A supplier of cleaning equipment to hospitals needs a self-driving disinfection robot with its own charging dock. Few night staff are free to treat rooms by hand. The robot travels corridors among people, enters a room and treats it all round from where it stands, with ultraviolet light and a fine fog of hydrogen peroxide or hypochlorous acid. Where people stay in the room, it only cleans the air.

The lamps must be covered whenever it travels, and light and fog must stop if somebody comes in. Staff must be able to stop it at once and push it away when it is dead. The supplier's own technicians change lamps, filters and battery on site. Floors are level, with door sills, and all surfaces are wiped with disinfectant daily.

The maker works sheet metal and plastics in small series. It takes on no injection mould for pieces over 200 mm, and two fitters with hand tools build each robot.

| Target | Limit |
|---|---|
| Volume | 400 robots with docks a year |
| Footprint, travelling or treating | within a 650 mm circle |
| Height travelling / treating | 1,550 / 2,100 mm at most |
| Mass with dock | 90 kg at most |
| Lamps | 200 W or more of lamp power, at 254 nm; lowest at 0.6 m or below, highest at 1.4 m or above |
| Fog | 350 g/h or more; 1 litre (1.1 kg) carried |
| Air cleaning | 80 m³/h or more |
| Travel | 0.8 m/s; 10 mm sills |
| Ready to treat | 30 s after stopping |
| Supply | 24 V, 420 W, 3 h a charge; dock on 230 V |
| Push at 1.5 m height, any direction | 15% of weight without tipping |
| Lean where staff push it | 500 N |
| Dock's reach from the wall | 250 mm at most |

# The design

**What the limits ask**

I plan for 80 kg with the dock, or 785 N. The push is then 0.15 × 785 = 118 N, and at 1.5 m it makes 177 N m. A charge must give 420 W × 3 h = 1,260 Wh. A 10 mm sill is the hardest work for the drive: I estimate 165 N going forward and 210 N in reverse.

**1. Two driven wheels in the middle, castors round them**

The robot turns on the spot, so it needs no more room than its own circle. One steered drive wheel at the front would carry about a third of the weight, 262 N, and would need a grip of 165/262 = 0.63 on a sill. I use two 150 mm wheels on a 420 mm track, with five 50 mm castors.

Fixed drive wheels would lose the floor in a hollow, so each sits on a trailing arm.
- The spring gives about 4.1 N/mm × 41 mm = 168 N. Through levers of 220 and 172 mm, plus the arm's own weight, that puts about 243 N on the wheel.
- Rubber buffers meet after 4 mm of rise and prop the robot against a push.

| Drive, per wheel | Needed | Given |
|---|---|---|
| Torque, forward over a sill | 165 × 0.075 / 2 = 6.2 N m | 100 W at 3,000 rpm is 0.32 N m; × 25 = 8.0, about 7 after losses |
| Speed | 0.8 m/s | 120 rpm × π × 0.15 m = 0.94 m/s |
| Near 6003 bearing, all the weight on one wheel | 785 × 69/22 = 2.5 kN | about 3.2 kN static |

The 25:1 is a 10:1 planetary gearbox and a belt on 24 and 60 teeth. The belt sets the motor ahead of the axle, where its gearbox can start inside the arm, so two drives fit across the base.

**2. Lamps that turn their backs to the corridor**

Nine 25 W tubes give 225 W. Six stand in the column and three in a mast above.

Hinged doors over the lower tubes fail on footprint: a 158 mm door standing open needs a circle of about 740 mm. Instead, each of three flaps revolves half a turn about its own upright axis. Shut, it shows a plain skin. Open, its two tubes reach 230 mm from the robot's axis, inside the base. The flaps face 60, 180 and 300 degrees and the mast's tubes face 0, 120 and 240, so the two rows cover each other's gaps.

Starting a flap takes under 0.1 N m, and the worm gearmotor gives 1.5. A clutch slips at 2.5 N m, so a hand can't harm the worm. A pin in the top deck stops the flap at both ends, so the lamp lead never winds up.

**3. A mast that rises**

A fixed column with lamps this high would stand about 1,895 mm tall and break the travelling limit. The mast therefore lifts 500 mm.

A belt lift would need a brake to hold the head when power fails. A Tr12x3 screw locks itself. At 300 N it needs about 300 × 0.003 / (2π × 0.37) = 0.39 N m, or 20 W at 500 rpm, from a 40 W gearmotor. Mast, head and liquid weigh about 85 N.

Two 15 mm rails with two blocks each guide it, the blocks 98 mm apart. A 120 N knock on the raised head's rim puts about 120 × 0.73 / 0.098 / 2 = 450 N on each block. A hand wheel on the coupling raises a dead robot's head.

**4. Fog made where it leaves**

Fog made in the base would settle in a long moving duct. Nine mesh atomisers sit in the head's dome, 40 degrees apart. A 20 mL/min pump feeds them through one ring main, and the surplus runs back to the reservoir. A wick in each tee lifts liquid to the mesh. The HDPE reservoir holds about 1.08 litres to its roof. Standpipes keep a leak in the head's bowl, and a hood covers the board there.

**5. Clean air through the sides**

On each side a 120 mm fan draws through a grille and blows through a plasma module and a filter drawer. The air leaves past the electronics, through the scanner's slot.

**6. Energy and dock**

Lead-acid cells at about 35 Wh/kg would weigh 36 kg and take the whole to about 105 kg. The lithium iron phosphate pack weighs 11.5 kg and holds 25.6 V × 50 Ah = 1,280 Wh.

Contacts on the robot's back would be exposed to wiping and knocks, so they lie underneath. A nose 80 mm wide passes between the rear anti-tip forks with 20 mm a side. A magnet on the robot closes a reed switch, and only then does the dock's charger start.

**7. Keeping people out of the light**

Three radar sensors see all round. Their contacts, in series, hold the lamp and fog relays and a transistor in the lamp supply. The stop button drops drives, lamps, air and fog. A pressure-sensitive ring round the mast reverses the lift. A pull knob frees both wheel brakes for pushing.

**8. Frame, handle and covers**

A 10 mm steel chassis plate keeps weight low. Aluminium decks, posts and an extruded spine stand on it. The column's covers carry none of the frame's load.

The handle is clamped through the shell onto blocks on the top deck. A 500 N lean gives each root 250 N × 0.204 m. Two 8 mm dowels 48 mm apart take both the moment and the force, up to 1.2 kN on one, or 24 MPa. A lean at one corner at most doubles that, which steel dowels still bear.

**Making it at 400 a year**

- Large covers: vacuum-formed 3 mm ASA, ABS or polycarbonate, then routed. Base, head rim and dock case lean 3 degrees to leave the tool.
- Nozzles (3,600 a year), filter drawers and filler cap: injection moulded, all under 200 mm.
- Decks, brackets, reflectors: laser-cut, and bent where needed.
- Posts and spine: sawn extrusion. One set-up squares the spine's foot and drills the rails' holes, so the rails stand upright.
- Arms, forks, handle blocks: milled. Axles, pins, pillars: turned.
- Bumpers: pressed hollow rubber. Reservoir: rotationally moulded. Seals and pads: die-cut foam or rubber.
- Bought: motors, gearboxes, wheels, castors, bearings, rails, lamps, ballasts, atomisers, fans, sensors, computer, charger.

**Cables and hoses**

The main loom climbs behind the front panel. Two hanging loops feed the mast through its whole stroke. Each flap's lamp lead passes through its hollow lower pivot. Head leads and hoses have slack for laying the dome aside.

**Assembly and service**

1. Pillars, contacts, both drive modules, castors and anti-tip wheels go on the chassis.
2. The low deck is clamped down on the springs; strap, boards and scanner follow.
3. The lift is aligned on the middle deck, which is set on its posts.
4. Mast shell, upper lamps, air cleaners and flaps go in; the top deck closes them.
5. Instruments and shells follow, then battery and computer from the back, then the covers, handle and shoulder.
6. The head is built on the mast, and the dock aside.

Tubes are changed with the flaps open and the mast up. Filters come out with their drawers. The battery is unplugged behind the service cover and leaves by the back after its own cover, the rear band and the computer shelf, four screws each.

**Check against the brief**

| Target | Verdict |
|---|---|
| Volume | Not shown: the fitters' hours for a robot must be timed |
| Footprint | Met: 579 mm, at the handle's corners |
| Height | Met: 1,395 and 1,895 mm |
| Mass | To be tested: 80 kg estimated, nearly 83 with the larger pack, and the wider base and four more anti-tip wheels add to that |
| Lamps | Met: 225 W of lamp power, from 0.52 to 1.64 m; covered in travel, with the flaps shut and the mast's windows ending 14 mm below the shoulder's top |
| Fog output | To be tested |
| Liquid | Met: 1 litre, but it reaches the middle of the hose ports, which rely on their grommets; these must prove tight when tilted, or a wider reservoir must lower the level |
| Air | To be tested: about 100 m³/h expected |
| Speed | Met: 0.94 m/s; software holds 0.3 m/s in reverse and over floor the camera hasn't seen |
| Sills | To be tested forward; in reverse I expect 7.9 N m a wheel, a short overload, and a grip of 0.57, so dry floors only. Damp ones stay open: stronger springs or treads with more grip must be worked out |
| Ready to treat | Met: lift 20 s, flaps 6 s |
| Supply | Met only by a new pack: 1,280/420 = 3.05 h; missed once it ages. To serve until it is down to 80%, the pack must hold 1,260/0.8 = 1,575 Wh, or 62 Ah, which adds nearly 3 kg and needs a larger bay |
| Push | **Missed**: about 124 N m of 177 |
| Lean | To be tested: the dowels hold by calculation, but the 6 mm top deck under the blocks bends too |
| Dock | Met: 207 mm with screw heads |
| People coming in | To be tested: radar through the covers, all round; the circuit's safety level must be worked out |
| Stopping, pushing when dead | To be tested on level floors. **Missed** on sills: 165 N at the 1.108 m handle makes 183 N m, and 785 × 0.203 = 159 tips it forward; the wider ring below, if it leaves at least 183/785 = 233 mm of lever, or a lower grip must cure that |
| Daily wiping | Not shown: the buyer must name the disinfectants, and the covers, above all polycarbonate and ABS, be tried in them under stress |

The push is the main trade-off. It asks for 177/785 = 225 mm of lever, and the drive wheels' treads end 221 mm out, before any lean. Spreading all the supports by 177/124 would make the base about 800 mm wide. So before any robot goes to a hospital, the anti-tip wheels alone must move out and become eight instead of four, in a ring that leaves over 225 mm of lever all round once the robot has leaned onto it, under a wider base inside the 650 mm circle. Spaced evenly 275 mm out, four would leave only 275 × cos 45° = 194 mm; eight leave 275 × cos 22.5° = 254 mm before the lean. The push must then be passed with the mast up, and the lean before they touch, the room for the ring, the sills, the added mass and the dock's reach worked out. The model doesn't have these changes yet: it still shows the narrower base, four anti-tip wheels further in, and the 50 Ah pack in its smaller bay. The skirt's 12 mm of ground clearance also keeps the robot to level floors and low sills.

design.py (build123d, millimetres) builds the pieces and their assembly, and ends with product, the parts list, where each made piece names the folder of its shop programs. Its other words: bodies: what moves as one, the first standing still; joins: how the copies of a body hold; joints: a tree, each at 0 in the pose drawn; stops: copies that meet at the end of a range; couples: gears, screws, belts and cables; rolls: how it runs on the floor; springs: their two ends; cables: drawn only; order: each copy with the way it comes from, and how far; show: about six seconds of the product at work; along: threaded on before the wire is fixed; beside: lies by the product; yearly: how many are made in a year; spec: the ratings, loads, sizes and flows of such a product; drives: what moves each axis; tools: tool points with their payload. Part 1 of 6:

FILE: design.py
"""Hospital disinfection robot with its charging dock. +x is the robot's front; bearings round the column count from there."""

import functools
import itertools
import math

from build123d import *


# Metric screws: clearance hole and pitch
CLEAR = {3: 3.4, 4: 4.5, 5: 5.5, 6: 6.6}
PITCH = {3: 0.5, 4: 0.7, 5: 0.8, 6: 1.0, 8: 1.25}
EDGE_BREAK = 0.3  # on the cut edges of the steel plates
UP, DOWN, AHEAD, BACK = (0, 0, 1), (0, 0, -1), (1, 0, 0), (-1, 0, 0)

# Column shells
WALL = 3
SEAM = 0.4
COLUMN_R, BASE_R = 220, 270
FLARE_Z, FLARE_RADII = (244, 331), (50, 110)
SHELL_FOOT = 104
SLOT_Z, SLOT_H, SLOT_END = 272.5, 29, 78
WINDOW_W, WINDOW_H, CUT_R = 164, 667, 4.5
REAR_WINDOW_W = 168  # its two edges lie on different shells
AIR_ANGLES = (120, 240)
GRILLE_Z, GRILLE_PITCH, GRILLE_HOLES, GRILLE_D, GRILLE_REACH = 549, 6, (19, 16), 4, 64
HATCH_W, HATCH_H, HATCH_Z = 147, 77, 439.5
BAY_W, BAY_Z = 156, 665  # opening behind the fascia
TAB_ANGLES, TAB_R, TAB_W, TAB_H = (31, 148), 206, 30, 14  # bonded screw blocks
SERVICE_ANGLE, SERVICE_W, SERVICE_H, SERVICE_Z, SERVICE_R = 105, 160, 148, 282, 10  # opening over the fuses and the battery's plug
SERVICE_LAP, SERVICE_FIX = (12, 22), (30, 174)  # its cover's lap, and the degrees and the height between the cover's screws
RELEASE_ANGLE, RELEASE_Z = 160, 378  # pull knob that frees the wheels' brakes
EYE_ANGLE, EYE_Z = 172, 190  # receivers for the dock's beacons
BATTERY_ANGLE, BATTERY_TOP, BAND_TAB = 150, 322, (153, 140)  # the shells are open behind this bearing, but for a tab under the band's screw
BATTERY_COVER, BATTERY_COVER_R = (312, 190, 241), 15  # width, height and middle of the cover that laps the opening
BATTERY_FIX_ANGLE, BATTERY_FIX_Z = 147.5, (170, 295)

# Base shell, band, bumpers and under-skirt
TUB_Z, TUB_TOP, TUB_EDGE = 45, 103, 14
DRAFT = 3  # the base and the head's rim lean by this much
BAND_R, BAND_Z, BAND_H, BAND_ARC = 266.8, 124.5, 42, 179.8
RANGER_ANGLES, RANGER_D, RANGER_SLIDE = (-40, 0, 40), 16, 12  # the rear ones lie in slots, so that their band pulls off with them
BUMPER_R, BUMPER_Z, BUMPER_H, BUMPER_ARC = 282, 82, 26, 116
TAPE_H, TAPE_T, TAPE_ARC = 14, 3, 110  # switch strip in the bumper
BUMPER_EDGE, BUMPER_WALL, BUMPER_FOOT, BUMPER_RIB, RIB_GAP = 8, 1.5, 4, 2, 0.3  # it is hollow
SKIRT_R, SKIRT_FOOT = (246, 251), 12
BELLY_R, CASTOR_WELL, TIP_WELL, DOCK_NOTCH = 200, 37, (52, 28, 11), (188, 174)  # openings underneath
SKIRT_FIX_R, SKIRT_FIX_ANGLES = 222, (31, 122, 238, 329)
CLIFF_ANGLES, CLIFF_TILT, CLIFF_D, CLIFF_L = (-50, 0, 50), 40, 10, 14  # under each bumper three sensors watch the floor 20 beyond it
STRIP_LEAD, STRIP_LEAD_D = (249.5, -155), 8  # radius and bearing of the hole for the light strip's lead

# Shoulder, fascia and handle
SHOULDER_Z, SHOULDER_EDGE, CREASE_R = 1170, 10, 30
SLOPE, SLOPE_X, SLOPE_Z = 37, 244, 1068
STOP_Z, BUTTON_X, PANEL_HOLE, SWITCH_NUT_D = 1104, -165, 22.3, 29
EDGE_R, EDGE_T, EDGE_LEAD, WIPER_R = 134, 2, (124, 36), 124  # pressure-sensitive ring under the head
TRIM = 0.5
FASCIA_ROWS = [(505, 216, 18, 95), (528, 226, 34, 112), (545, 229, 46, 120), (570, 232, 53, 124), (610, 234, 54, 129), (685, 235, 56, 129),
               (760, 236, 60, 128), (900, 241, 76, 124), (1038, 250, 96, 120), (1060, 250, 97, 120), (1150, 250, 97, 120)]  # height, front, half width of the front and of the foot
FASCIA_FOOT, FASCIA_BACK, FASCIA_CROWN, FASCIA_CORNER = 180, 187, 600, 22
FASCIA_W, FASCIA_TIP, FASCIA_TIP_R = 238, 516, 90
BROW_STEPS = (15, 45, 70, 84, 90, 95, 99, 102, 116)
CAMERA_Z, CAMERA_WINDOW = 732, (80, 22)
CAMERA_TILT, CAMERA_FIX_Z, CAMERA_LEGS, CAMERA_DROP, CAMERA_BRACKET_W = 20, 774, (7, 11, 28), 16, 60  # it sees the floor from 640 ahead
LUG_ROWS, LUG_W, LUG_T, LUG_HOLE, LUG_PITCH = (5, 8), 64, 6, 16, 44
HANDLE_Z, HANDLE_H, HANDLE_T, HANDLE_EDGE = 1108, 28, 12, 4
HANDLE_ANGLE, HANDLE_TAIL, HANDLE_BACK, HANDLE_R, HANDLE_PITCH = 106, 38, 266, 110, 18
HANDLE_BLOCK, HANDLE_BOLT_R, HANDLE_BOLT_PITCH, HANDLE_PAD = (184, 64, 44), 196, 32, (6, 20)  # inner radius, width, height; the pad's depth and height
HANDLE_PIN, HANDLE_PIN_PITCH, HANDLE_PIN_OUT, HANDLE_THREAD = (8, 16), 48, 6, 16  # two dowels in each root take the moment of a lean on the grip
HANDLE_SOCKET_D = 8.1  # the dowels are tight in the block and slip into the handle, whichever block it meets

# Head
HEAD_Z, HEAD_R, HEAD_SEAM, GASKET_T = 1172.5, 198, 1286, 2
BOWL_FOOT, BOWL_KNEE, BOWL_RADII = 110, 1251, (6, 50)
DOME_R, DOME_CENTRE, DOME_TOP, DOME_EDGE = 300, 1073, 1363.5, 10
NOZZLES, NOZZLE_TILT, NOZZLE_D, NOZZLE_H, NOZZLE_WALL = 9, 29, 72, 8, 2
NOZZLE_DISH, MIST_D, JET_D, JET_R, JETS = (17, 2), 8, 2, 13.5, 6
NOZZLE_PITCH, NOZZLE_AIR, NOZZLE_GATE_R, SEAT_D, FEED_D = 46, 8, 25, 20, 12
NOZZLE_RING, NOZZLE_RING_Z = (62, 3), -0.5  # O-ring that the nozzle's leaning side squeezes onto the dome, so that the air leaves by the jets
STEM, MESH_Z, TEE_Z, TEE_D, TEE_L, WICK_D, WICK_SQUEEZE = (10, 12, 7), 2, -18, 11, 30, 5, 0.3  # an atomiser's stem, and the tee of the ring main that holds its wick
CAP_D, CAP_H, CAP_EDGE = 144, 31, 5
TANK_D, TANK_H, TANK_EDGE, NECK_D, NECK_H, NECK_PITCH = 96, 179, 10, 36, 28, 2  # one litre
PORT_Z, PORT_ANGLES, PORT_D = 163, (210, 240), 8
LEVEL_Z, LEAK_AT, TANK_SEAL = 24, (-20, -84), (66, 4, 1.5)
STANDPIPE, TRAY_DRAIN, HOOD_LIFT, HOOD_LAP, HOOD_T = (30, 30), (-120, 70), 30, 5, 2  # the bowl holds 1.1 litres below the standpipes' rims
TANK_FLAT, TRAY_SEAL = 44, (10, 4)
HEAD_POST_R, HEAD_POSTS, TRAY_T, TRAY_R = 54, (60, 120), 5, 172
HEAD_VENTS, HEAD_CABLE, TRAY_CABLE = (72, 24), (-75, -25), (-62, -62, 22)  # air and cable holes
TRAY_LEADS = [(-3, 0, 5), (4, 3.5, 2.5), (4, -3.5, 2.5)]  # holes in the tray's sealing grommet

# Frame
CHASSIS_Z, CHASSIS_T, CHASSIS_R = 65, 10, 263
DECK_T, LOW_Z, MID_Z, TOP_Z, DECK_R = 6, 166, 396, 1071, 216
PILLAR_D, PILLAR_ANGLES = 20, (30, 65, 115, 150, 210, 245, 295, 330)
DOWEL_D, DOWEL_L, DOWEL_DEPTH, DOWEL_PITCH = 3, 10, 6, 13
POST, POST_CORE, POST_THREAD = 30, 5, 16
POST_SLOT = [(16, 4.1), (12.8, 4.1), (12.8, 8.2), (10, 8.2), (6, 4.2)]  # half of the 8 mm T-slot
LOW_POSTS, HIGH_POST = (170, 256), (165, 78)
FRONT_WAY, REAR_WAY, LOOM_X, STRIP_HOLE = (172, 98), (-122, 130), 164, (-203, -113)  # where cables pass the plates
GROMMETS = {"Small grommet": 14, "Feed grommet": 22, "Large grommet": 30}  # holes that cables pass
SEAT_GRIP, SEAT_LEAD = 0.01, 0.4  # bearing seats in plate are reamed so much under size, and chamfered
CASTOR_R, CASTOR_ANGLES = 203, (0, 50, 143, 217, 310)  # as far out as they can swivel inside the skirt
CASTOR_PITCH, CASTOR_D, CASTOR_TRAIL, CASTOR_PLATE = 46, 50, 15, 2.5
TIP_X, TIP_Y, TIP_LIFT = (203, -214), 72, 3  # fixed wheels just off the floor: they catch the robot when it is pushed, and lead the castors onto a sill
TIP_PLATE, TIP_PITCH, TIP_W = (56, 40), (44, 28), 16
BATTERY, STRAP_T, STRAP_W, STRAP_FOOT, PAD_T = (150, 216, 200), 2, 40, 124, 4
BATTERY_POLES = [(-48, 70), (-48, 30)]
SHELF_T, SHELF_BACK, SHELF_WING, SHELF_FIX = 5, -226, (-208, -140, 125), (32, 234, -165)
SHOE_X, SHOE, SHOE_PITCH, CONTACT, CONTACT_PITCH = -218, (40, 84, 26), 50, (36, 30, 5), 24
SCANNER_X, SCANNER_Z, SCANNER_PITCH, SCANNER_FOOT = 214, 210, 44, (36, 96)
SHROUD_LIFT, SHROUD_T, SHROUD_R, SHROUD_H, SHROUD_GAP, SHROUD_WALL = 80, 1.5, 257, 37, 11.5, ((174, 38), (53, 238))
SHROUD_FEET = [(120, 195), (205, 90), (205, -90), (120, -195)]
PANEL_T, PANEL_W, PANEL_FIX = 2, 186, (720, 1000)
DISPLAY_Z, DISPLAY_PITCH, DISPLAY_LIFT, CAMERA_PITCH, CAMERA_LIFT = 985, (110, 60), 40, 45, 20
RADAR, RADAR_Z, RADAR_R, RADAR_PITCH = (56, 30, 14), 860, 190, 24  # three of them see all round through the covers
GUIDE_T, GUIDE_R, GUIDE_FIX_R, GUIDE_PLAY, GUIDE_HOLE, GUIDE_WASHER_T, COVER_FIX_R = 8, 132, 121, 1.5, 7, 1.6, 137

# Drive module, about the axle; its z runs inward from the arm's outer face
WHEEL_D, WHEEL_W, TRACK, ARM_Y = 150, 32, 420, 170
ARM_T, WEB_T, WEB_X, LIP = 34, 10, (32, 154), 2
BELT_SPAN, BELT_ANGLE, BELT_W, BELT_T = 121, 20, 15, 1.8  # 460-5MGT-15 belt: it pulls 147 N at the rated torque and 293 N at the peak
AXLE_TEETH, MOTOR_TEETH, PULLEY_W = 60, 24, 20
ROLLER, ROLLER_D, ROLLER_HUB, ROLLER_THROW = (53, 60), 26, 20, 5  # turning the eccentric takes up 2.8 of the belt's length
PIVOT, PIN_D, BUSH_D, SWING = (172, 22), 12, 14, 3.25
TAIL, SPRING_X, FOOT_X = (16, 28), -48, -52
ARM_OUTLINE = [(-64, TAIL[0], 2), (-25, TAIL[0], 7), (-25, -25, 24), (10, -25, 24), (84, 8, 20), (186, 8, 13), (186, 36, 13), (148, 36, 7),
               (148, 74, 6), (40, 74, 10), (40, TAIL[1], 7), (-64, TAIL[1], 2)]
HUB_BEARING, HUB_LIP_D, HUB_SCREW_R, RETAINER_D, RETAINER_T = (17, 35, 10), 31, 21.3, 50, 3  # 6003
COLLAR_D, COLLAR_W, HUB_W, KEY, KEY_L, WASHER_T, LOCK_T = 22, 4, 32, 5, 45, 3, 1.8  # DIN 6885 key
FLANGE, SPIGOT, FLANGE_R, GEARBOX_L, OUTPUT_D = 60, 50, 35, 58, 14  # 60 mm servo flange
MOTOR_L, BRAKE_L, ENCODER_L, GEAR_RATIO, BRAKE_LEVER = 54, 28, 18, 10, 58
FORK_W, FORK_H, FORK_EDGE, FORK_BASE, EAR_T, FORK_GAP, FORK_PITCH, FORK_THREAD = 28, 35, 10, 6, 12, 36.2, 18, 12
SPRING_D, SPRING_WIRE, SPRING_FREE, SPRING_COILS = 27.5, 2.8, 104, 10  # with the arm's weight, 243 N on the wheel: the two wheels carry 60% of the robot
BUMP_D, BUMP_H, BUMP_POST, BUMP = 20, 10, 38, 1.3  # the buffers meet after 4 of the wheel's rise, so that it props the robot against a push from the side
WELL = [(-34, 124, 8), (98, 124, 8), (98, 194, 6), (79, 194, 5), (79, 230, 14), (-79, 230, 14), (-79, 188, 8), (-54, 188, 5), (-54, 166, 6), (-34, 166, 5)]

# Flaps
FLAP_ANGLES, FLAP_AXIS, FLAP_ARC, FLAP_H = (60, 180, 300), 192, 42, 663
FLAP_BEARING, JOURNAL_L, PIVOT_FLANGE, PIVOT_SPIGOT, PIVOT_BORE = (15, 24, 5), 23, (34, 4), 12, 6  # F6802 bearing
SHIM_T, PIVOT_SPACER = 0.5, 3  # a flap's end float, and the ring under its upper bearing
END_T, END_W, END_SCREW_R, END_TAB, SENSOR_Y = 6, 150, 13, (9, 30), 55
FLAP_STOP, FLAP_STOP_Y, END_NOTCH_Y, END_NOTCH_R = (5, 16), 68, 62, 3  # a pin under the top deck holds each flap to half a turn, so that no hand winds up its lamp lead
FLAP_MIRROR, FLAP_MIRROR_T, FLAP_TUBE_Y = [(-15, 74), (-3.25, 46)], 1.5, 24
CLUTCH_D, CLUTCH_L, CLUTCH_LIFT = 32, 28, 2
WORM_LIFT, WORM_HOLES, WORM_FEET, BRACKET_T = 35, ((9, -24), 9), (-8, 35), 2
TUBE_D, TUBE_L, TUBE_PINS, HOLDER_T, HOLDER_H, LEAD_Y = 26, 437, 12.7, 12, 20, 8  # T8 tube with G13 caps
BALLAST, BALLAST_PITCH = (18, 36, 150), 136

# Lift
STROKE, LEAD, SCREW_X, SCREW_D = 500, 3, 30, 12  # Tr12x3
SPINE_X, SPINE, SPINE_TOP, SPINE_PORTS, CROWN_T = -35, (30, 70), 1146, (14, 58), 8
SPINE_VOIDS = [(0, 0, 20, 26), (-2.5, 20, 15, 7), (-2.5, -20, 15, 7)]
RAIL_Y, RAIL_Z, RAIL_L, RAIL_PITCH, RAIL_END, RAIL_THREAD, BLOCK_H = 20, 470, 670, 40, 15, 12, 16  # MGN15
BLOCK_Z, BLOCK_HOLES, CARRIAGE = (511, 609), (25, 20), (10, 78, 143)
GUSSET, GUSSET_HOLES, GUSSET_FOOT = (50, 105, 10), (50, 95), 42
SEAT_Z, SEAT_H, SEAT_W, SEAT_PITCH, SCREW_BEARING = 448, 17, 64, 16, (8, 22, 7)  # 708 and 608
LID_D, LID_SCREW_R, SCREW_LIP_D, BUFFER_H, STOP_Y = 40, 15.5, 18.5, 15, 22
LIFT_PILOT, LIFT_FLANGE_R, NUT_SCREW_R, NUT_FLANGE_T = 25, 17.5, 15.5, 6
FLOOR_Z, FLOOR_T, ROOF_T, ROD_D = 480, 8, 5, 10
FLOOR_WELL, FEED_HOLE = (-92, -7, 78), (-64, -22)
MAST_R, MAST_T, MAST_GAP, REBATE = 108, 1.5, 4, (1.7, 2)
HAND_WHEEL_D, HAND_WHEEL_T, HAND_WHEEL_LOBES, COUPLING = 54, 8, 8, (24, 30)
LAMP_ANGLES, LAMP_Z, LAMP_WINDOW, LAMP_ARC = (0, 120, 240), 920, 472, 39
MAST_MIRROR, MAST_MIRROR_T, MAST_TAB, TONGUE_D, MAST_BALLASTS = [(97, 38), (68.5, 20)], 1, (82, 7), 10, (-90, 90)

# Air cleaners: in by the grille, through fan, plasma and filter, and out past the electronics by the scanner's slot; 50 m3/h each at 140 Pa
DUCT_X, DUCT_W, DUCT_H, DUCT_T, DUCT_FOOT = (114, 178), 122, 218, 1, (132, 72)
PLASMA, PLASMA_SCREWS, FAN, FAN_T, FAN_PITCH = (40, 120, 138), (144, 50), 120, 25, 105  # 120 mm fan
COWL_WALL, COWL_SQUEEZE = 5.5, 1.5
AIR_CABLE, DRAWER_SEAL, SEAL_SQUEEZE = (162, 73), (6, 8), 2
DRAWER_X, DRAWER_W, DRAWER_H, DRAWER_WALL, DRAWER_FRONT, DRAWER_LEDGE, DRAWER_DRAFT = 118.7, 116, 72, 2.5, 143, 9, 1
DRAWER_FILLET = 1.3  # where the sides meet the front: inside the box and behind the front's wings
DRAWER_GATE_X, GATE_WELL = 205, (8, 0.6)  # the gate's scar lies in a well, clear of the deck that the drawer slides on
FILTER_X, FILTER, MAGNET = 164, (82, 106, 45), (10, 3)

# Electronics: middle, then size of the box
BOXES = {"Computer": ((-160, 0), (120, 150, 50)), "Servo driver": ((126, 0), (78, 150, 34)), "Contactor": ((-148, 168), (36, 36, 48)),
         "Converter": ((-148, -168), (40, 40, 24)), "Speaker": ((168, 150), (44, 36, 30)), "Air sensor": ((190.5, 0), (44, 36, 24))}
SNIFF_ANGLE, SNIFF_D, SNIFF_PITCH, SNIFF_SPIGOT = 134, 10, 16, (6, 8)  # the air sensor stands on the top deck; its inlet and outlet reach the room through grommets in the shell
HEAD_BOXES = {"Fog blower": ((-30, 106), (75, 60, 30)), "Feed pump": ((-108, 0), (60, 36, 38))}
EAR, BLOWER_INLET = (6, 2), 48
BOARD, HEAD_BOARD, BOARD_T, BOARD_EDGE, BOARD_LIFT, BOARD_X, BOARD_Y, HEAD_BOARD_X = (170, 90), (70, 130), 1.6, 5, 10, -15, 190, 102
SOCKET_PITCH, SOCKET_EDGE, BOARD_SUPPORT_X = 17, 12, -5  # two rows along each board, and a support that takes the push on plugs and fuses
SOCKETS = {
    "Power board": ("button", "stop", "charge", "battery", "contactor", "servo", "motion", "coil", "presence",
                    "scanner", "converter", "rear flap", "left flap", "right flap", "mast", "left air", "right air", "guard"),
    "Motion board": ("left receiver", "computer", "rear rangers", "strip", "power", "safety edge", "front rangers", "air sensor", "right receiver",
                     "servo", "low switch", "high switch", "rear flap", "left flap", "right flap", "lift", "cliff sensors", "guard"),
    "Atomiser board": ("atomiser 2", "atomiser 3", "atomiser 1", "feed", "level", "pump", "blower",
                       "atomiser 4", "atomiser 5", "atomiser 6", "atomiser 7", "atomiser 8", "atomiser 9", "leak"),
}

# Dock
DOCK_AT, DOCK, DOCK_FOOT, DOCK_RADII, DOCK_T = (-572, 105), (100, 380, 250), 4, (24, 20), 2
NOSE, NOSE_PITCH, NOSE_WELL, LEAF, LEAF_T, LEAF_W = (100, 80, 24), 60, (12, 7), [(1, 0), (30, 0), (64, 11), (75, 6)], 0.6, 16
NOSE_STUD_X, LEAF_SCREWS, LEAF_LUG, LUG_WELL, EARTH = 18, (17, 25.5), 7, 10, (-140, 180)
DOCK_GAP = 25  # between the docked robot's bumper and the case
REED_OFF = 10  # the reed's middle lies so far beyond the docked magnet, which closes it from over one blade
REED, DOCK_SUPPLY, SUPPLY_AT, SUPPLY_PITCH = (23, 14, 5), (28, 62, 50), (-10, 200), 44
BEACONS, BEACON_D, INLET, INLET_Z, VENT, VENT_Z, DOCK_LED = [(0, 205), (60, 175)], 24, (46, 34), 208, (50, 4, 9, 15), 105, 45
DOCK_BOSSES, BOSS_D, CHARGER, CHARGER_PITCH = (220, 190), 16, (50, 200, 90), (170, 60)

# Sizes that follow
CHASSIS_TOP, LOW_TOP, MID_TOP, TOP_TOP = CHASSIS_Z + CHASSIS_T, LOW_Z + DECK_T, MID_Z + DECK_T, TOP_Z + DECK_T
AXLE_Z, FLAP_Z, FLAP_SPAN = WHEEL_D / 2, (MID_TOP + TOP_Z) / 2, (TOP_Z - MID_TOP) / 2
END_Z = FLAP_SPAN - 2 - PIVOT_FLANGE[1]
JOURNAL_D = FLAP_BEARING[0] - 0.03
MAGNET_SEAT = MAGNET[0] - 0.08
PILLAR_R = BAND_R - WALL - PILLAR_D / 2
SHELL_TOP = SHOULDER_Z - SHOULDER_EDGE - SEAM
SPINE_FACE = SPINE_X + SPINE[0] / 2
CARRIAGE_X, FLOOR_TOP, ROOF_Z = SPINE_FACE + BLOCK_H, FLOOR_Z + FLOOR_T, HEAD_Z - ROOF_T
ROD_R = MAST_R - MAST_T - ROD_D / 2 - 0.2
MAST_ENDS = (FLOOR_TOP - REBATE[1] - LAMP_Z, ROOF_Z + REBATE[1] - LAMP_Z)
COUPLING_Z = MID_TOP + 4
TRAY_Z = HEAD_Z + WALL + HEAD_POSTS[0]
PANEL_X = HIGH_POST[0] + POST / 2
AXLE_PULLEY_R, MOTOR_PULLEY_R = (teeth * 5 / (2 * math.pi) - 0.57 for teeth in (AXLE_TEETH, MOTOR_TEETH))
PULLEY_Z = -COLLAR_W / 2 - PULLEY_W
FORK_Z = (ARM_T - FORK_GAP) / 2 - EAR_T
FORK_L = FORK_GAP + 2 * EAR_T
SPRING_L = LOW_Z - AXLE_Z - TAIL[1]
DOCK_Z = DOCK_FOOT + DOCK[2] / 2


def polar(radius, angle, z=0):
    return (radius * math.cos(math.radians(angle)), radius * math.sin(math.radians(angle)), z)


def lean(height, angle=DRAFT):
    return height * math.tan(math.radians(angle))


def radial(angle, z=0, radius=0):
    """The upright plane that faces outward at this bearing."""
    return Plane(polar(radius, angle, z), x_dir=polar(1, angle + 90), z_dir=polar(1, angle))


def grid(across, along, x=0, y=0):
    return [(x + i * across / 2, y + j * along / 2) for i in (-1, 1) for j in (-1, 1)]


def circle(radius, count, start=0, x=0, y=0):
    return [(x + p[0], y + p[1]) for p in (polar(radius, start + 360 * k / count) for k in range(count))]


def facing(point, way=UP):
    return Location(Plane(point, z_dir=way))


def spots(points, z, way=UP):
    return [facing((p[0], p[1], z), way) for p in points]


def turns(angles, z=0):
    return [Pos(0, 0, z) * Rot(0, 0, a) for a in angles]


def each(frames, places):
    return [frame * place for frame in frames for place in places]


def mirrored(place):
    """The same place on the robot's other side, for a piece that is symmetric about its own XZ plane."""
    plane = Plane(place)
    origin, x_dir, z_dir = ((v.X, -v.Y, v.Z) for v in (plane.origin, plane.x_dir, plane.z_dir))
    return Location(Plane(origin, x_dir=x_dir, z_dir=z_dir))


def either_side(x, y):
    return [(x, y), (x, -y)]


def plan(*names):
    """Where the copies of these pieces stand, seen from above."""
    return sorted({(round(p.position.X, 3), round(p.position.Y, 3)) for name in names for p in at[name]})


def slope_x(z, below=0):
    """The shoulder's sloping face at this height, or the plane so far below it."""
    return SLOPE_X - lean(z - SLOPE_Z, SLOPE) - below / math.cos(math.radians(SLOPE))


def slope_z(x, below=0):
    return SLOPE_Z + (slope_x(SLOPE_Z, below) - x) / lean(1, SLOPE)


def sag(radius, off):
    return radius - math.sqrt(radius**2 - off**2)


def rounded(corners):
    """A polygon of corners (x, y) or (x, y, radius)."""
    with BuildSketch() as shape:
        Polygon(*[c[:2] for c in corners], align=None)
        for x, y, *radius in corners:
            if radius:
                fillet(shape.vertices().sort_by_distance((x, y, 0))[0], radius[0])
    return Sketch([f if f.normal_at().Z > 0 else -f for f in shape.faces()])


def oblong(xs, ys, *radius):
    return rounded([(xs[i], ys[j], *radius) for i, j in ((0, 0), (1, 0), (1, 1), (0, 1))])


def spun(section, inset=0):
    """The solid of a half section (radius, z), less a skin of inset."""
    with BuildPart() as body:
        with BuildSketch(Plane.XZ):
            add(section)
            if inset:
                mirror(about=Plane.YZ)
                offset(amount=-inset)
                split(bisect_by=Plane.YZ)
        revolve(axis=Axis.Z)
    return body.part


def strip(points, thickness, radius=None):
    """The section of bent sheet about its middle line; the inside radius is one thickness unless given."""
    with BuildSketch() as section:
        with BuildLine():
            FilletPolyline(*points, radius=(radius or thickness) + thickness / 2)
        trace(line_width=thickness)
    return section.sketch


def hat(width, height, feet, thickness):
    """The section of a hat bracket that stands on y = 0; width and height are outside."""
    side, top, foot = (width - thickness) / 2, height - thickness / 2, thickness / 2
    return strip([(-feet / 2, foot), (-side, foot), (-side, top), (side, top), (side, foot), (feet / 2, foot)], thickness)


def sweep_arc(section, arc, middle=0, mode=Mode.ADD):
    """Revolves a section (radius, z) through an arc about its middle bearing."""
    revolve(Plane.XZ.rotated((0, 0, middle - arc / 2)) * section, Axis.Z, arc, mode=mode)


def round_bar(d, start, end, mode=Mode.ADD):
    with Locations((0, 0, (start + end) / 2)):
        Cylinder(d / 2, abs(end - start), mode=mode)


def block(xs, ys, zs, mode=Mode.ADD):
    with Locations((sum(xs) / 2, sum(ys) / 2, sum(zs) / 2)):
        Box(*(abs(b - a) for a, b in (xs, ys, zs)), mode=mode)


def about(size, middle=0):
    return (middle - size / 2, middle + size / 2)


def drill(d, places, depth=None):
    with Locations(*places):
        Hole(d / 2, depth or 2 * DOME_TOP)


def tap(size, places, depth=None):
    """Tapped holes; the pilot of a blind one runs three pitches deeper."""
    drill(size, places, depth)
    if depth:
        drill(size - PITCH[size], places, depth + 3 * PITCH[size])


def sink(size, places, depth=None):
    """Holes for ISO 10642 countersunk screws."""
    with Locations(*places):
        CounterSinkHole(CLEAR[size] / 2, 1.12 * size, depth, 90)


# Frames of the modules
DRIVE = Location(Plane((0, ARM_Y, AXLE_Z), x_dir=AHEAD, z_dir=(0, -1, 0)))
DRIVES = [DRIVE, mirrored(DRIVE)]
CASTORS = [polar(CASTOR_R, a)[:2] for a in CASTOR_ANGLES]
TIP_WHEELS = [place for x in TIP_X for place in either_side(x, TIP_Y)]
MOTOR = polar(BELT_SPAN, BELT_ANGLE)[:2]
ROLLER_SCREW = (ROLLER[0] + ROLLER_THROW, ROLLER[1])
FORK = Location(Plane((PIVOT[0], 0, ARM_T / 2), x_dir=AHEAD, z_dir=(0, 1, 0)))
FLAPS = each(turns(FLAP_ANGLES, FLAP_Z), [Pos(FLAP_AXIS, 0, 0)])
ENDS = [Rot(180, 0, 0), Rot(0, 0, 0)]
WORMS = each(FLAPS, [Pos(0, 0, TOP_TOP - FLAP_Z)])
LAMPS = turns(LAMP_ANGLES, LAMP_Z)
AIRS = turns(AIR_ANGLES)
AIR_WAYS = [air * Pos(AIR_CABLE[0], side * AIR_CABLE[1]) for air, side in zip(AIRS, (-1, 1))]
SPRAYS = each(turns([180 + 360 * k / NOZZLES for k in range(NOZZLES)], DOME_CENTRE), [Rot(0, NOZZLE_TILT, 0) * Pos(0, 0, DOME_R)])
HANDLE_ROOTS = turns((HANDLE_ANGLE, -HANDLE_ANGLE))
HANDLE_SOCKETS = each(HANDLE_ROOTS, [facing((COLUMN_R, y, 0), BACK) for y in about(HANDLE_PIN_PITCH)])
TABS = turns([side * a for side in (1, -1) for a in TAB_ANGLES])
STOP = facing((slope_x(STOP_Z), 0, STOP_Z), (math.cos(math.radians(SLOPE)), 0, math.sin(math.radians(SLOPE))))
BUTTON = Pos(BUTTON_X, 0, SHOULDER_Z)
RELEASE = radial(RELEASE_ANGLE, RELEASE_Z, COLUMN_R).location
SERVICE_SEATS = [radial(a, z, BASE_R if z < FLARE_Z[0] else COLUMN_R).location for a, z in grid(*SERVICE_FIX, SERVICE_ANGLE, SERVICE_Z)]
FLARE_LEAN = math.degrees(math.atan2(BASE_R - COLUMN_R, FLARE_Z[1] - FLARE_Z[0]))
BATTERY_SEATS = each(turns((BATTERY_FIX_ANGLE, -BATTERY_FIX_ANGLE)), [Pos(BASE_R - lean(z - FLARE_Z[0], a), 0, z) * Rot(0, 90 - a, 0) for z, a in zip(BATTERY_FIX_Z, (0, FLARE_LEAN))])
DOCKED = Pos(*DOCK_AT, 0)
TUB_CORNER = (BASE_R - lean(TUB_TOP - TUB_Z) - lean(TUB_EDGE, 45 - DRAFT / 2), 0, TUB_Z + TUB_EDGE)  # centre of the base's lower edge
CLIFFS = each(turns([end + a for end in (0, 180) for a in CLIFF_ANGLES]), [Pos(TUB_CORNER) * Rot(0, 180 - CLIFF_TILT, 0) * Pos(0, 0, TUB_EDGE)])
CAMERA_KNEE = Pos(PANEL_X + PANEL_T + CAMERA_LIFT + BRACKET_T / 2, 0, CAMERA_FIX_Z - CAMERA_LEGS[1])
CAMERA = CAMERA_KNEE * Rot(0, CAMERA_TILT, 0) * radial(0, -CAMERA_DROP, BRACKET_T / 2).location
CAMERA_LEAD_Z = CAMERA_FIX_Z - 2 * CAMERA_LEGS[1]
DOCK_SIDES = [Plane((DOCK[0] / 2 - 8, side * (DOCK[1] / 2 - lean(DOCK[0] / 2 - 8)), 0), x_dir=polar(-side, -side * DRAFT), z_dir=polar(1, side * (90 - DRAFT))) for side in (-1, 1)]
DOCK_TOP = facing((DOCK_LED, 0, DOCK_FOOT + DOCK[2] - lean(DOCK_LED)), (lean(1), 0, 1))

# A tube's frame stands on its reflector with z toward the tube and x along it
FLAP_FACE, MAST_FACE = FLAP_MIRROR[1][0] - FLAP_MIRROR_T / 2, MAST_MIRROR[1][0] + MAST_MIRROR_T / 2
FLAP_TUBES = [Location(Plane((FLAP_FACE, y, 0), x_dir=UP, z_dir=BACK)) for y in about(2 * FLAP_TUBE_Y)]
MAST_TUBES = [Location(Plane((MAST_FACE, 0, 0), x_dir=UP, z_dir=AHEAD))]
TUBES = each(FLAPS, FLAP_TUBES) + each(LAMPS, MAST_TUBES)
HOLDERS = each(turns((0, 180)), [Pos(TUBE_L / 2 + 0.3, 0, 0)])
FLAP_BALLAST = Pos(FLAP_FACE + FLAP_MIRROR_T, 0, 0)
MAST_BALLAST = [Pos(MAST_FACE - MAST_MIRROR_T, 0, z) * Rot(0, 0, 180) for z in MAST_BALLASTS]


def in_drives(places):
    """These places in the left drive module and in its mirror image, so that both arms trail."""
    left = each([DRIVE], places)
    return left + [mirrored(place) for place in left]


def ballast_screws(sheet):
    return [facing((-sheet, 0, z), BACK) for z in about(BALLAST_PITCH)]


def ears(middle, size):
    return [(middle[0], y) for y in about(size[1] + 2 * EAR[0], middle[1])]


def board_holes(size):
    return grid(size[0] - 2 * BOARD_EDGE, size[1] - 2 * BOARD_EDGE)


def socket_place(board, name):
    size, count = (HEAD_BOARD, 7) if board == "Atomiser board" else (BOARD, 9)
    row, k = divmod(SOCKETS[board].index(name), count)
    along, across = (k - count // 2) * SOCKET_PITCH, (2 * row - 1) * (min(size) / 2 - SOCKET_EDGE)
    return (along, across) if size[0] > size[1] else (across, along)


GRILLE = [(GRILLE_PITCH * (i - (GRILLE_HOLES[0] - 0.5 - j % 2) / 2), GRILLE_PITCH * (j - (GRILLE_HOLES[1] - 1) / 2)) for j in range(GRILLE_HOLES[1]) for i in range(GRILLE_HOLES[0])]
GRILLE = [hole for hole in GRILLE if math.hypot(*hole) < GRILLE_REACH]  # the patch has round corners
RAIL_HOLES = [RAIL_END + k * RAIL_PITCH for k in range((RAIL_L - 2 * RAIL_END) // RAIL_PITCH + 1)]
BLOCKS = [(y, z) for y in about(2 * RAIL_Y) for z in BLOCK_Z]
CARRIAGE_FEET = [(CARRIAGE_X + CARRIAGE[0] / 2, y) for y in (-RAIL_Y, 0, RAIL_Y)]
FORK_FEET = grid(FORK_PITCH, FORK_GAP + EAR_T)
WORM_SCREWS = [(x, y) for x in WORM_HOLES[0] for y in about(2 * WORM_HOLES[1])]
LUGS = [(FASCIA_ROWS[k][1] - WALL - 0.2 - LUG_HOLE, FASCIA_ROWS[k][0] - LUG_T / 2) for k in LUG_ROWS]
BOARDS = [Pos(BOARD_X, y, LOW_TOP + BOARD_LIFT) for y in (BOARD_Y, -BOARD_Y)]
SPRAY_BOARD = Pos(HEAD_BOARD_X, 0, TRAY_Z + TRAY_T + BOARD_LIFT)
BOARD_SEATS = each(BOARDS, spots(board_holes(BOARD), 0)) + each([SPRAY_BOARD], spots(board_holes(HEAD_BOARD), 0))
PANEL_SEATS = {"Camera standoff": [(y, z) for z in (CAMERA_FIX_Z, RADAR_Z) for y in about(CAMERA_PITCH)], "Display standoff": grid(*DISPLAY_PITCH, 0, DISPLAY_Z)}
CONTACTS = [(SHOE_X, y) for y in about(SHOE_PITCH)]
SHOE_BOLTS = [(x, 0) for x in about(CONTACT_PITCH, SHOE_X)]
NOSE_X = DOCK[0] + 1
NOSE_BOLTS = [(NOSE_X + NOSE_STUD_X, y) for y in about(NOSE_PITCH)]
CHARGE_X = DOCK[0] + DOCK_GAP + BUMPER_R + SHOE_X - NOSE_X  # along the nose: the docked robot's plates and magnet, and the leaves' crowns
LEAF_X, REED_X = CHARGE_X - LEAF[2][0], CHARGE_X - REED_OFF
LEAF_FIX = [(LEAF_X + x, y) for y in about(SHOE_PITCH) for x in LEAF_SCREWS]
LEAF_LUGS = [(LEAF_X + LEAF_LUG, y) for y in about(SHOE_PITCH)]
NOSE_TOP = DOCKED * Pos(NOSE_X, 0, DOCK_T + NOSE[2])
DOCK_LEADS = [(y, DOCK_T + NOSE[2] + 8) for y in (0, *about(SHOE_PITCH))]
GUSSET_Y = (CARRIAGE[1] + GUSSET[2]) / 2
CARRIAGE_EDGE = [facing((CARRIAGE[0] / 2, side * CARRIAGE[1] / 2, z), (0, side, 0)) for side in (-1, 1) for z in GUSSET_HOLES]
DOWELS = [(0, y) for y in about(DOWEL_PITCH)]
FANS = each(AIRS, [radial(0, GRILLE_Z, DUCT_X[1]).location])
RADARS = [radial(0, RADAR_Z, PANEL_X + PANEL_T + CAMERA_LIFT).location] + [radial(a, TOP_Z - RADAR[1] / 2, RADAR_R).location for a in AIR_ANGLES]
RADAR_TOP = [facing((x, RADAR[1] / 2, RADAR[2] / 2), (0, 1, 0)) for x in about(RADAR_PITCH)]
DECK_BOXES = [name for name in BOXES if name not in ("Computer", "Air sensor")]
BOX_FLOORS = {**dict.fromkeys(DECK_BOXES, Pos(0, 0, LOW_TOP)), "Computer": Pos(0, 0, LOW_TOP + SHELF_T), "Air sensor": turns([SNIFF_ANGLE], TOP_TOP)[0]}
SNIFF_FACE = radial(0, BOXES["Air sensor"][1][2] / 2, BOXES["Air sensor"][1][0] / 2).location
SNIFF_PORTS = [Pos(x, 0) for x in about(SNIFF_PITCH)]
SNIFF_HOLES = each([radial(SNIFF_ANGLE, TOP_TOP + SNIFF_FACE.position.Z, COLUMN_R).location], SNIFF_PORTS)

# Where every copy stands
at = {
    "Chassis plate": [Pos(0, 0, CHASSIS_Z)],
    "Castor plate": spots(CASTORS, 0),
    "Castor fork": spots(CASTORS, 0),
    "Castor wheel": spots([(x - CASTOR_TRAIL, y) for x, y in CASTORS], CASTOR_D / 2, (0, 1, 0)),
    "Castor screw": [s for c in CASTORS for s in spots(grid(CASTOR_PITCH, CASTOR_PITCH, *c), CHASSIS_Z - CASTOR_PLATE, DOWN)],
    "Anti-tip fork": spots(TIP_WHEELS, 0),
    "Anti-tip wheel": spots(TIP_WHEELS, CASTOR_D / 2 + TIP_LIFT, (0, 1, 0)),
    "Anti-tip screw": [s for c in TIP_WHEELS for s in spots(grid(*TIP_PITCH, *c), CHASSIS_Z - CASTOR_PLATE, DOWN)],
    "Pillar": each(turns(PILLAR_ANGLES), [Pos(PILLAR_R, 0, CHASSIS_TOP)]),
    "Pillar pin": each(turns(PILLAR_ANGLES), [Pos(PILLAR_R + x, y, CHASSIS_TOP + DOWEL_DEPTH - DOWEL_L) for x, y in DOWELS]),
    "Pillar screw": spots([polar(PILLAR_R, a) for a in PILLAR_ANGLES], CHASSIS_Z, DOWN),
    "Low deck screw": spots([polar(PILLAR_R, a) for a in PILLAR_ANGLES], LOW_TOP),
    "Contact shoe": [Pos(SHOE_X, 0, CHASSIS_Z - SHOE[2])],
    "Shoe screw": spots(SHOE_BOLTS, CHASSIS_TOP),
    "Contact plate": [Pos(x, y, CHASSIS_Z - SHOE[2] - CONTACT[2]) for x, y in CONTACTS],
    "Contact screw": spots(grid(CONTACT_PITCH, SHOE_PITCH, SHOE_X), CHASSIS_Z - SHOE[2] - CONTACT[2], DOWN),
    "Contact lug": spots(CONTACTS, CHASSIS_Z - SHOE[2]) + each([NOSE_TOP], spots(LEAF_LUGS, LEAF_T)),
    "Lug screw": spots(CONTACTS, CHASSIS_Z - SHOE[2] + LOCK_T),
    "Shoe magnet": [Pos(SHOE_X, 0, CHASSIS_Z - SHOE[2])],
    "Droop pad": in_drives([facing((FOOT_X, CHASSIS_TOP - AXLE_Z, ARM_T / 2), (0, -1, 0))]),
    "Swing arm": DRIVES[:1],
    "Right swing arm": DRIVES[1:],
    "Pivot bush": in_drives(spots([PIVOT], 0, DOWN) + spots([PIVOT], ARM_T)),
    "Pivot fork": in_drives([FORK]),
    "Fork screw": in_drives(each([FORK], spots(FORK_FEET, -CHASSIS_T, DOWN))),
    "Pivot pin": in_drives(spots([PIVOT], FORK_Z + FORK_L)),
    "Pivot clip": in_drives(spots([PIVOT], FORK_Z - 1.25)),
    "Hub bearing outer": in_drives([Pos(0, 0, LIP), Pos(0, 0, ARM_T - HUB_BEARING[2])]),
    "Hub bearing inner": in_drives([Pos(0, 0, LIP), Pos(0, 0, ARM_T - HUB_BEARING[2])]),
    "Outer spacer": in_drives([Pos(0, 0, LIP + HUB_BEARING[2])]),
    "Inner spacer": in_drives([Pos(0, 0, LIP + HUB_BEARING[2])]),
    "Hub retainer": in_drives([Pos(0, 0, ARM_T) * Rot(0, 0, 90)]),
    "Retainer screw": in_drives(spots(circle(HUB_SCREW_R, 3, 90), ARM_T + RETAINER_T)),
    "Axle": DRIVES,
    "Axle key": in_drives([Pos(HUB_BEARING[0] / 2 - 3, 0, -COLLAR_W / 2 - (PULLEY_W + HUB_W) / 2)]),
    "Axle pulley": in_drives([Pos(0, 0, PULLEY_Z)]),
    "Wheel": in_drives([Pos(0, 0, ARM_Y - TRACK / 2)]),
    "Axle washer": in_drives([Pos(0, 0, ARM_T), facing((0, 0, PULLEY_Z - HUB_W), DOWN)]),
    **{name: in_drives([Pos(0, 0, ARM_T + rise), facing((0, 0, PULLEY_Z - HUB_W - rise), DOWN)]) for name, rise in (("Axle lock", WASHER_T), ("Axle screw", WASHER_T + LOCK_T))},
    **{name: in_drives([Pos(*MOTOR, WEB_T)]) for name in ("Gearbox case", "Gearbox output", "Gearbox input")},
    "Gearbox screw": in_drives(spots(circle(FLANGE_R, 4, 45, *MOTOR), 0, DOWN)),
    **{name: in_drives([Pos(*MOTOR, WEB_T + GEARBOX_L)]) for name in ("Drive motor", "Drive rotor", "Drive brake", "Drive encoder")},
    "Motor screw": in_drives(spots(circle(FLANGE_R, 4, 45, *MOTOR), WEB_T + GEARBOX_L + 8)),
    "Motor pulley": in_drives([Pos(*MOTOR, PULLEY_Z)]),
    "Pulley washer": in_drives(spots([MOTOR], PULLEY_Z, DOWN)),
    **{name: in_drives(spots([MOTOR], PULLEY_Z - rise, DOWN)) for name, rise in (("Pulley lock", WASHER_T), ("Pulley screw", WASHER_T + LOCK_T))},
    "Drive belt": in_drives([Pos(0, 0, PULLEY_Z + PULLEY_W / 2) * Rot(-90, 0, 0)]),
    **{name: in_drives([Pos(*ROLLER)]) for name in ("Tension hub", "Tension roller")},
    "Tension screw": in_drives(spots([ROLLER_SCREW], PULLEY_Z, DOWN)),
    "Suspension spring": in_drives([facing((SPRING_X, TAIL[1], ARM_T / 2), (0, 1, 0))]),
    "Arm buffer": in_drives([facing((SPRING_X, TAIL[1], ARM_T / 2), (0, 1, 0))]),
    **{name: in_drives([facing((SPRING_X, TAIL[1] + SPRING_L - drop, ARM_T / 2), (0, -1, 0))]) for name, drop in (("Buffer post", 0), ("Deck buffer", BUMP_POST))},
    "Low deck": [Pos(0, 0, LOW_Z)],
    "Low post": spots(grid(*LOW_POSTS), LOW_TOP),
    "Low post screw": spots(grid(*LOW_POSTS), LOW_Z, DOWN),
    "Mid deck screw": spots(grid(*LOW_POSTS), MID_TOP),
    "Battery": [Pos(0, 0, CHASSIS_TOP)],
    "Battery pad": [Pos(0, 0, CHASSIS_TOP + BATTERY[2] - 1)],
    "Battery strap": [Pos(0, 0, LOW_TOP)],
    "Strap screw": spots(grid(STRAP_W / 2, 2 * STRAP_FOOT), LOW_TOP + STRAP_T),
    "Computer shelf": [Pos(0, 0, LOW_TOP)],
    "Shelf screw": spots(grid(*SHELF_FIX), LOW_TOP + SHELF_T),
    **{name: [BOX_FLOORS[name] * Pos(*middle)] for name, (middle, size) in BOXES.items()},
    "Box screw": [BOX_FLOORS[name] * s for name in ("Computer", *DECK_BOXES) for s in spots(ears(*BOXES[name]), EAR[1])],
    "Air sensor screw": each([BOX_FLOORS["Air sensor"]], spots(ears(*BOXES["Air sensor"]), EAR[1])),
    "Power board": BOARDS[:1],
    "Motion board": BOARDS[1:],
    "Board standoff": each(BOARD_SEATS, [Pos(0, 0, -BOARD_LIFT)]),

    "Board support": each(BOARDS, [Pos(BOARD_SUPPORT_X, 0, -BOARD_LIFT)]),
    "Board screw": each(BOARD_SEATS[:8], [Pos(0, 0, BOARD_T)]) + each(BOARD_SEATS[8:], [Pos(0, 0, BOARD_T + HOOD_LIFT + HOOD_T)]),
    "Scanner bracket": [Pos(SCANNER_X, 0, LOW_TOP)],
    "Scanner bracket screw": spots(grid(*SCANNER_FOOT, SCANNER_X), LOW_TOP + BRACKET_T),
    "Laser scanner": [Pos(SCANNER_X, 0, SCANNER_Z)],
    "Scanner screw": spots(grid(SCANNER_PITCH, SCANNER_PITCH, SCANNER_X), SCANNER_Z - BRACKET_T, DOWN),
    "Shroud standoff": spots(SHROUD_FEET, LOW_TOP),
    "Scanner shroud": [Pos(0, 0, LOW_TOP + SHROUD_LIFT)],
    "Shroud screw": spots(SHROUD_FEET, LOW_TOP + SHROUD_LIFT + SHROUD_T),
    "Mid deck": [Pos(0, 0, MID_Z)],
    "High post": [Rot(0, 0, a) * Pos(HIGH_POST[0], side * HIGH_POST[1], MID_TOP) for a, side in ((0, 1), (0, -1), (AIR_ANGLES[0], 1), (AIR_ANGLES[1], -1))],
    "Top deck": [Pos(0, 0, TOP_Z)],
    "Lift motor": [Pos(SCREW_X, 0, MID_Z)],
    "Lift motor shaft": [Pos(SCREW_X, 0, MID_Z)],
    "Lift motor screw": spots(circle(LIFT_FLANGE_R, 4, 45, SCREW_X), MID_TOP),
    "Coupling": [Pos(SCREW_X, 0, COUPLING_Z)],
    "Hand wheel": [Pos(SCREW_X, 0, COUPLING_Z + (COUPLING[1] - HAND_WHEEL_T) / 2)],
    "Hand wheel screw": [facing((SCREW_X + COUPLING[0] / 2 + 12, 0, COUPLING_Z + COUPLING[1] / 2), AHEAD)],
    "Spine": [Pos(SPINE_X, 0, MID_TOP)],
    "Spine screw": spots(grid(*SPINE_PORTS, SPINE_X), MID_Z, DOWN),
    "Rail": [Pos(SPINE_FACE, y, RAIL_Z) for y in about(2 * RAIL_Y)],
    "Rail screw": [facing((SPINE_FACE + 5.5, y, RAIL_Z + z), AHEAD) for y in about(2 * RAIL_Y) for z in RAIL_HOLES[::2]],
    "Rail block": [Pos(SPINE_FACE, y, z) for y, z in BLOCKS],
    "Carriage": [Pos(CARRIAGE_X, 0, FLOOR_TOP)],
    "Carriage screw": [facing((CARRIAGE_X + CARRIAGE[0], y, z), AHEAD) for b in BLOCKS for y, z in grid(*BLOCK_HOLES, *b)],
    "Bearing seat": [Pos(0, 0, SEAT_Z)],
    "Seat screw": [facing((SPINE_FACE - SPINE[0], y, SEAT_Z + SEAT_H / 2), BACK) for y in about(SEAT_PITCH)],
    **{name: [Pos(SCREW_X, 0, SEAT_Z + SEAT_H - k * SCREW_BEARING[2]) for k in (2, 1)] for name in ("Thrust bearing outer", "Thrust bearing inner")},
    "Bearing lid": [Pos(SCREW_X, 0, SEAT_Z + SEAT_H)],
    "Lid screw": spots(circle(LID_SCREW_R, 3, 60, SCREW_X), SEAT_Z + SEAT_H + RETAINER_T),
    "Lead screw": [Pos(SCREW_X, 0, SEAT_Z + SEAT_H)],
    "Lock nut": spots([(SCREW_X, 0)], SEAT_Z + SEAT_H - 2 * SCREW_BEARING[2], DOWN),
    "Lead nut": [Pos(SCREW_X, 0, FLOOR_TOP)],
    "Nut screw": spots(circle(NUT_SCREW_R, 4, 45, SCREW_X), FLOOR_TOP + NUT_FLANGE_T),
    "Crown plate": [Pos(0, 0, SPINE_TOP)],
    "Crown screw": spots(grid(*SPINE_PORTS, SPINE_X), SPINE_TOP + CROWN_T),
    **{name: [Pos(SCREW_X, 0, SPINE_TOP)] for name in ("Top bearing outer", "Top bearing inner")},
    "Lift buffer": spots([(CARRIAGE_X + CARRIAGE[0], STOP_Y)], SEAT_Z + SEAT_H) + spots([(CARRIAGE_FEET[0][0], STOP_Y)], SPINE_TOP, DOWN),
    "Lift switch": spots([(CARRIAGE_X + CARRIAGE[0], -STOP_Y)], FLOOR_Z - 2, DOWN) + spots([(CARRIAGE_FEET[0][0], -STOP_Y)], SPINE_TOP - BUFFER_H + 2),
    "Mast floor": [Pos(0, 0, FLOOR_Z)],
    "Gusset": [Pos(CARRIAGE_X, y, FLOOR_TOP) for y in about(2 * GUSSET_Y)],
    "Gusset screw": [facing((CARRIAGE_FEET[0][0], side * (GUSSET_Y + GUSSET[2] / 2), FLOOR_TOP + z), (0, side, 0)) for side in (-1, 1) for z in GUSSET_HOLES],
    "Floor screw": spots(CARRIAGE_FEET + [(CARRIAGE_X + GUSSET_FOOT, y) for y in about(2 * GUSSET_Y)], FLOOR_Z, DOWN),
    "Mast rod": spots([polar(ROD_R, a) for a in FLAP_ANGLES], FLOOR_TOP),
    "Rod foot screw": spots([polar(ROD_R, a) for a in FLAP_ANGLES], FLOOR_Z, DOWN),
    "Rod top screw": spots([polar(ROD_R, a) for a in FLAP_ANGLES], HEAD_Z),
    "Mast shell": [Pos(0, 0, LAMP_Z)],
    "Mast roof": [Pos(0, 0, ROOF_Z)],
    "Mast reflector": LAMPS,
    "Reflector nut": each(LAMPS, spots([(MAST_TAB[0], y) for y in about(2 * MAST_TAB[1])], ROOF_Z - MAST_MIRROR_T - LAMP_Z, DOWN)),
    "Roof screw": each(LAMPS, spots([(MAST_TAB[0], y) for y in about(2 * MAST_TAB[1])], HEAD_Z - LAMP_Z)),
    "Guide ring": [Pos(0, 0, TOP_TOP)],
    **{name: spots(circle(GUIDE_FIX_R, 6, 30), TOP_TOP + GUIDE_T + rise) for name, rise in (("Guide washer", 0), ("Guide screw", GUIDE_WASHER_T))},
    "Flap skin": turns(FLAP_ANGLES, FLAP_Z),
    "Flap reflector": FLAPS,
    "Flap end": each(FLAPS, each(ENDS, [Pos(0, 0, END_Z - END_T)])),
    "Flap end screw": each(FLAPS, each(ENDS, spots([(END_TAB[0], y) for y in about(2 * END_TAB[1])], END_Z - END_T - FLAP_MIRROR_T, DOWN))),
    "Flap pivot": each(FLAPS, each(ENDS, [Pos(0, 0, END_Z)])),
    "Pivot screw": each(FLAPS, each(ENDS, spots(circle(END_SCREW_R, 3, 180), END_Z + PIVOT_FLANGE[1]))),
    "Pivot shim": each(FLAPS, each(ENDS[:1], [Pos(0, 0, FLAP_SPAN - 1 - SHIM_T)])),
    "Pivot sleeve": each(FLAPS, each(ENDS[:1], [Pos(0, 0, FLAP_SPAN - 1 + JOURNAL_L)])),
    "Flag screw": each(FLAPS, [Pos(0, SENSOR_Y, END_Z)]),
    "Pivot spacer": each(FLAPS, [Pos(0, 0, FLAP_SPAN - 1 - SHIM_T)]),
    **{name: each(FLAPS, [facing((0, 0, top + 1 - FLAP_Z), DOWN) for top in (MID_TOP, TOP_TOP)]) for name in ("Flap bearing outer", "Flap bearing inner")},
    "Flap clutch": each(WORMS, [Pos(0, 0, CLUTCH_LIFT)]),
    "Flap bracket": WORMS,
    "Flap bracket screw": each(WORMS, spots([(WORM_FEET[0], y) for y in about(2 * WORM_FEET[1])], BRACKET_T)),
    **{name: each(WORMS, [Pos(0, 0, WORM_LIFT)]) for name in ("Flap motor", "Flap motor shaft")},
    "Flap motor screw": each(WORMS, spots(WORM_SCREWS, WORM_LIFT - BRACKET_T, DOWN)),
    "Flap switch": each(FLAPS, spots([(0, y) for y in about(2 * SENSOR_Y)], FLAP_SPAN - 1)),
    "Flap stop": each(WORMS, [Pos(0, -FLAP_STOP_Y, -FLAP_STOP[1])]),
    "UV tube": each(TUBES, [Pos(0, 0, HOLDER_H)]),
    "Lamp holder": each(TUBES, HOLDERS),
    "Holder screw": [s for k, tube in enumerate(TUBES) for s in each([tube], each(HOLDERS, [facing((HOLDER_T / 2, 0, -FLAP_MIRROR_T if k < 6 else -MAST_MIRROR_T), DOWN)]))],
    "Ballast": each(FLAPS, [FLAP_BALLAST]) + each(LAMPS[:1], MAST_BALLAST),
    "Ballast screw": each(each(FLAPS, [FLAP_BALLAST]), ballast_screws(FLAP_MIRROR_T)) + each(each(LAMPS[:1], MAST_BALLAST), ballast_screws(MAST_MIRROR_T)),
    "Air duct": turns(AIR_ANGLES, MID_TOP),
    "Duct screw": each(AIRS, spots([(DUCT_FOOT[0], y) for y in about(2 * DUCT_FOOT[1])], MID_TOP + DUCT_T)),
    "Plasma module": each(AIRS, [Pos(DUCT_X[1], 0, GRILLE_Z)]),
    "Plasma screw": each(AIRS, [facing((PLASMA_SCREWS[0], side * DUCT_W / 2, z), (0, side, 0)) for side in (-1, 1) for z in about(2 * PLASMA_SCREWS[1], GRILLE_Z)]),
    "Air fan": FANS,
    "Fan cowl": FANS,
    "Fan screw": each(AIRS, [facing((DUCT_X[1] + FAN_T, y, z), AHEAD) for y, z in grid(FAN_PITCH, FAN_PITCH, 0, GRILLE_Z)]),
    "Filter drawer": turns(AIR_ANGLES, MID_TOP),
    "Drawer seal": each(AIRS, [Pos((sum(DUCT_X) + DUCT_T) / 2, 0, MID_TOP + DRAWER_H - SEAL_SQUEEZE)]),
    "Filter": each(AIRS, [Pos(FILTER_X, 0, MID_TOP + DRAWER_WALL)]),
    "Drawer magnet": each(AIRS, [facing((DUCT_X[0] + DUCT_T, 0, MID_TOP + DRAWER_H / 2), AHEAD)]),
    "Instrument panel": [Pos(PANEL_X, 0, 0)],
    "Slot nut": [Pos(HIGH_POST[0], y, z) for y in about(2 * HIGH_POST[1]) for z in PANEL_FIX],
    "Panel screw": [facing((PANEL_X + PANEL_T, y, z), AHEAD) for y in about(2 * HIGH_POST[1]) for z in PANEL_FIX],
    "Camera standoff": [facing((PANEL_X + PANEL_T + CAMERA_LIFT, y, z), BACK) for y, z in PANEL_SEATS["Camera standoff"]],
    "Display standoff": [facing((PANEL_X + PANEL_T + DISPLAY_LIFT, y, z), BACK) for y, z in PANEL_SEATS["Display standoff"]],
    "Instrument screw": [facing((PANEL_X, y, z), BACK) for seats in PANEL_SEATS.values() for y, z in seats],
    "Camera bracket": [CAMERA_KNEE],
    "Depth camera": [CAMERA],
    "Camera screw": each([CAMERA], spots([(x, 0) for x in about(CAMERA_PITCH)], -BRACKET_T, DOWN)),
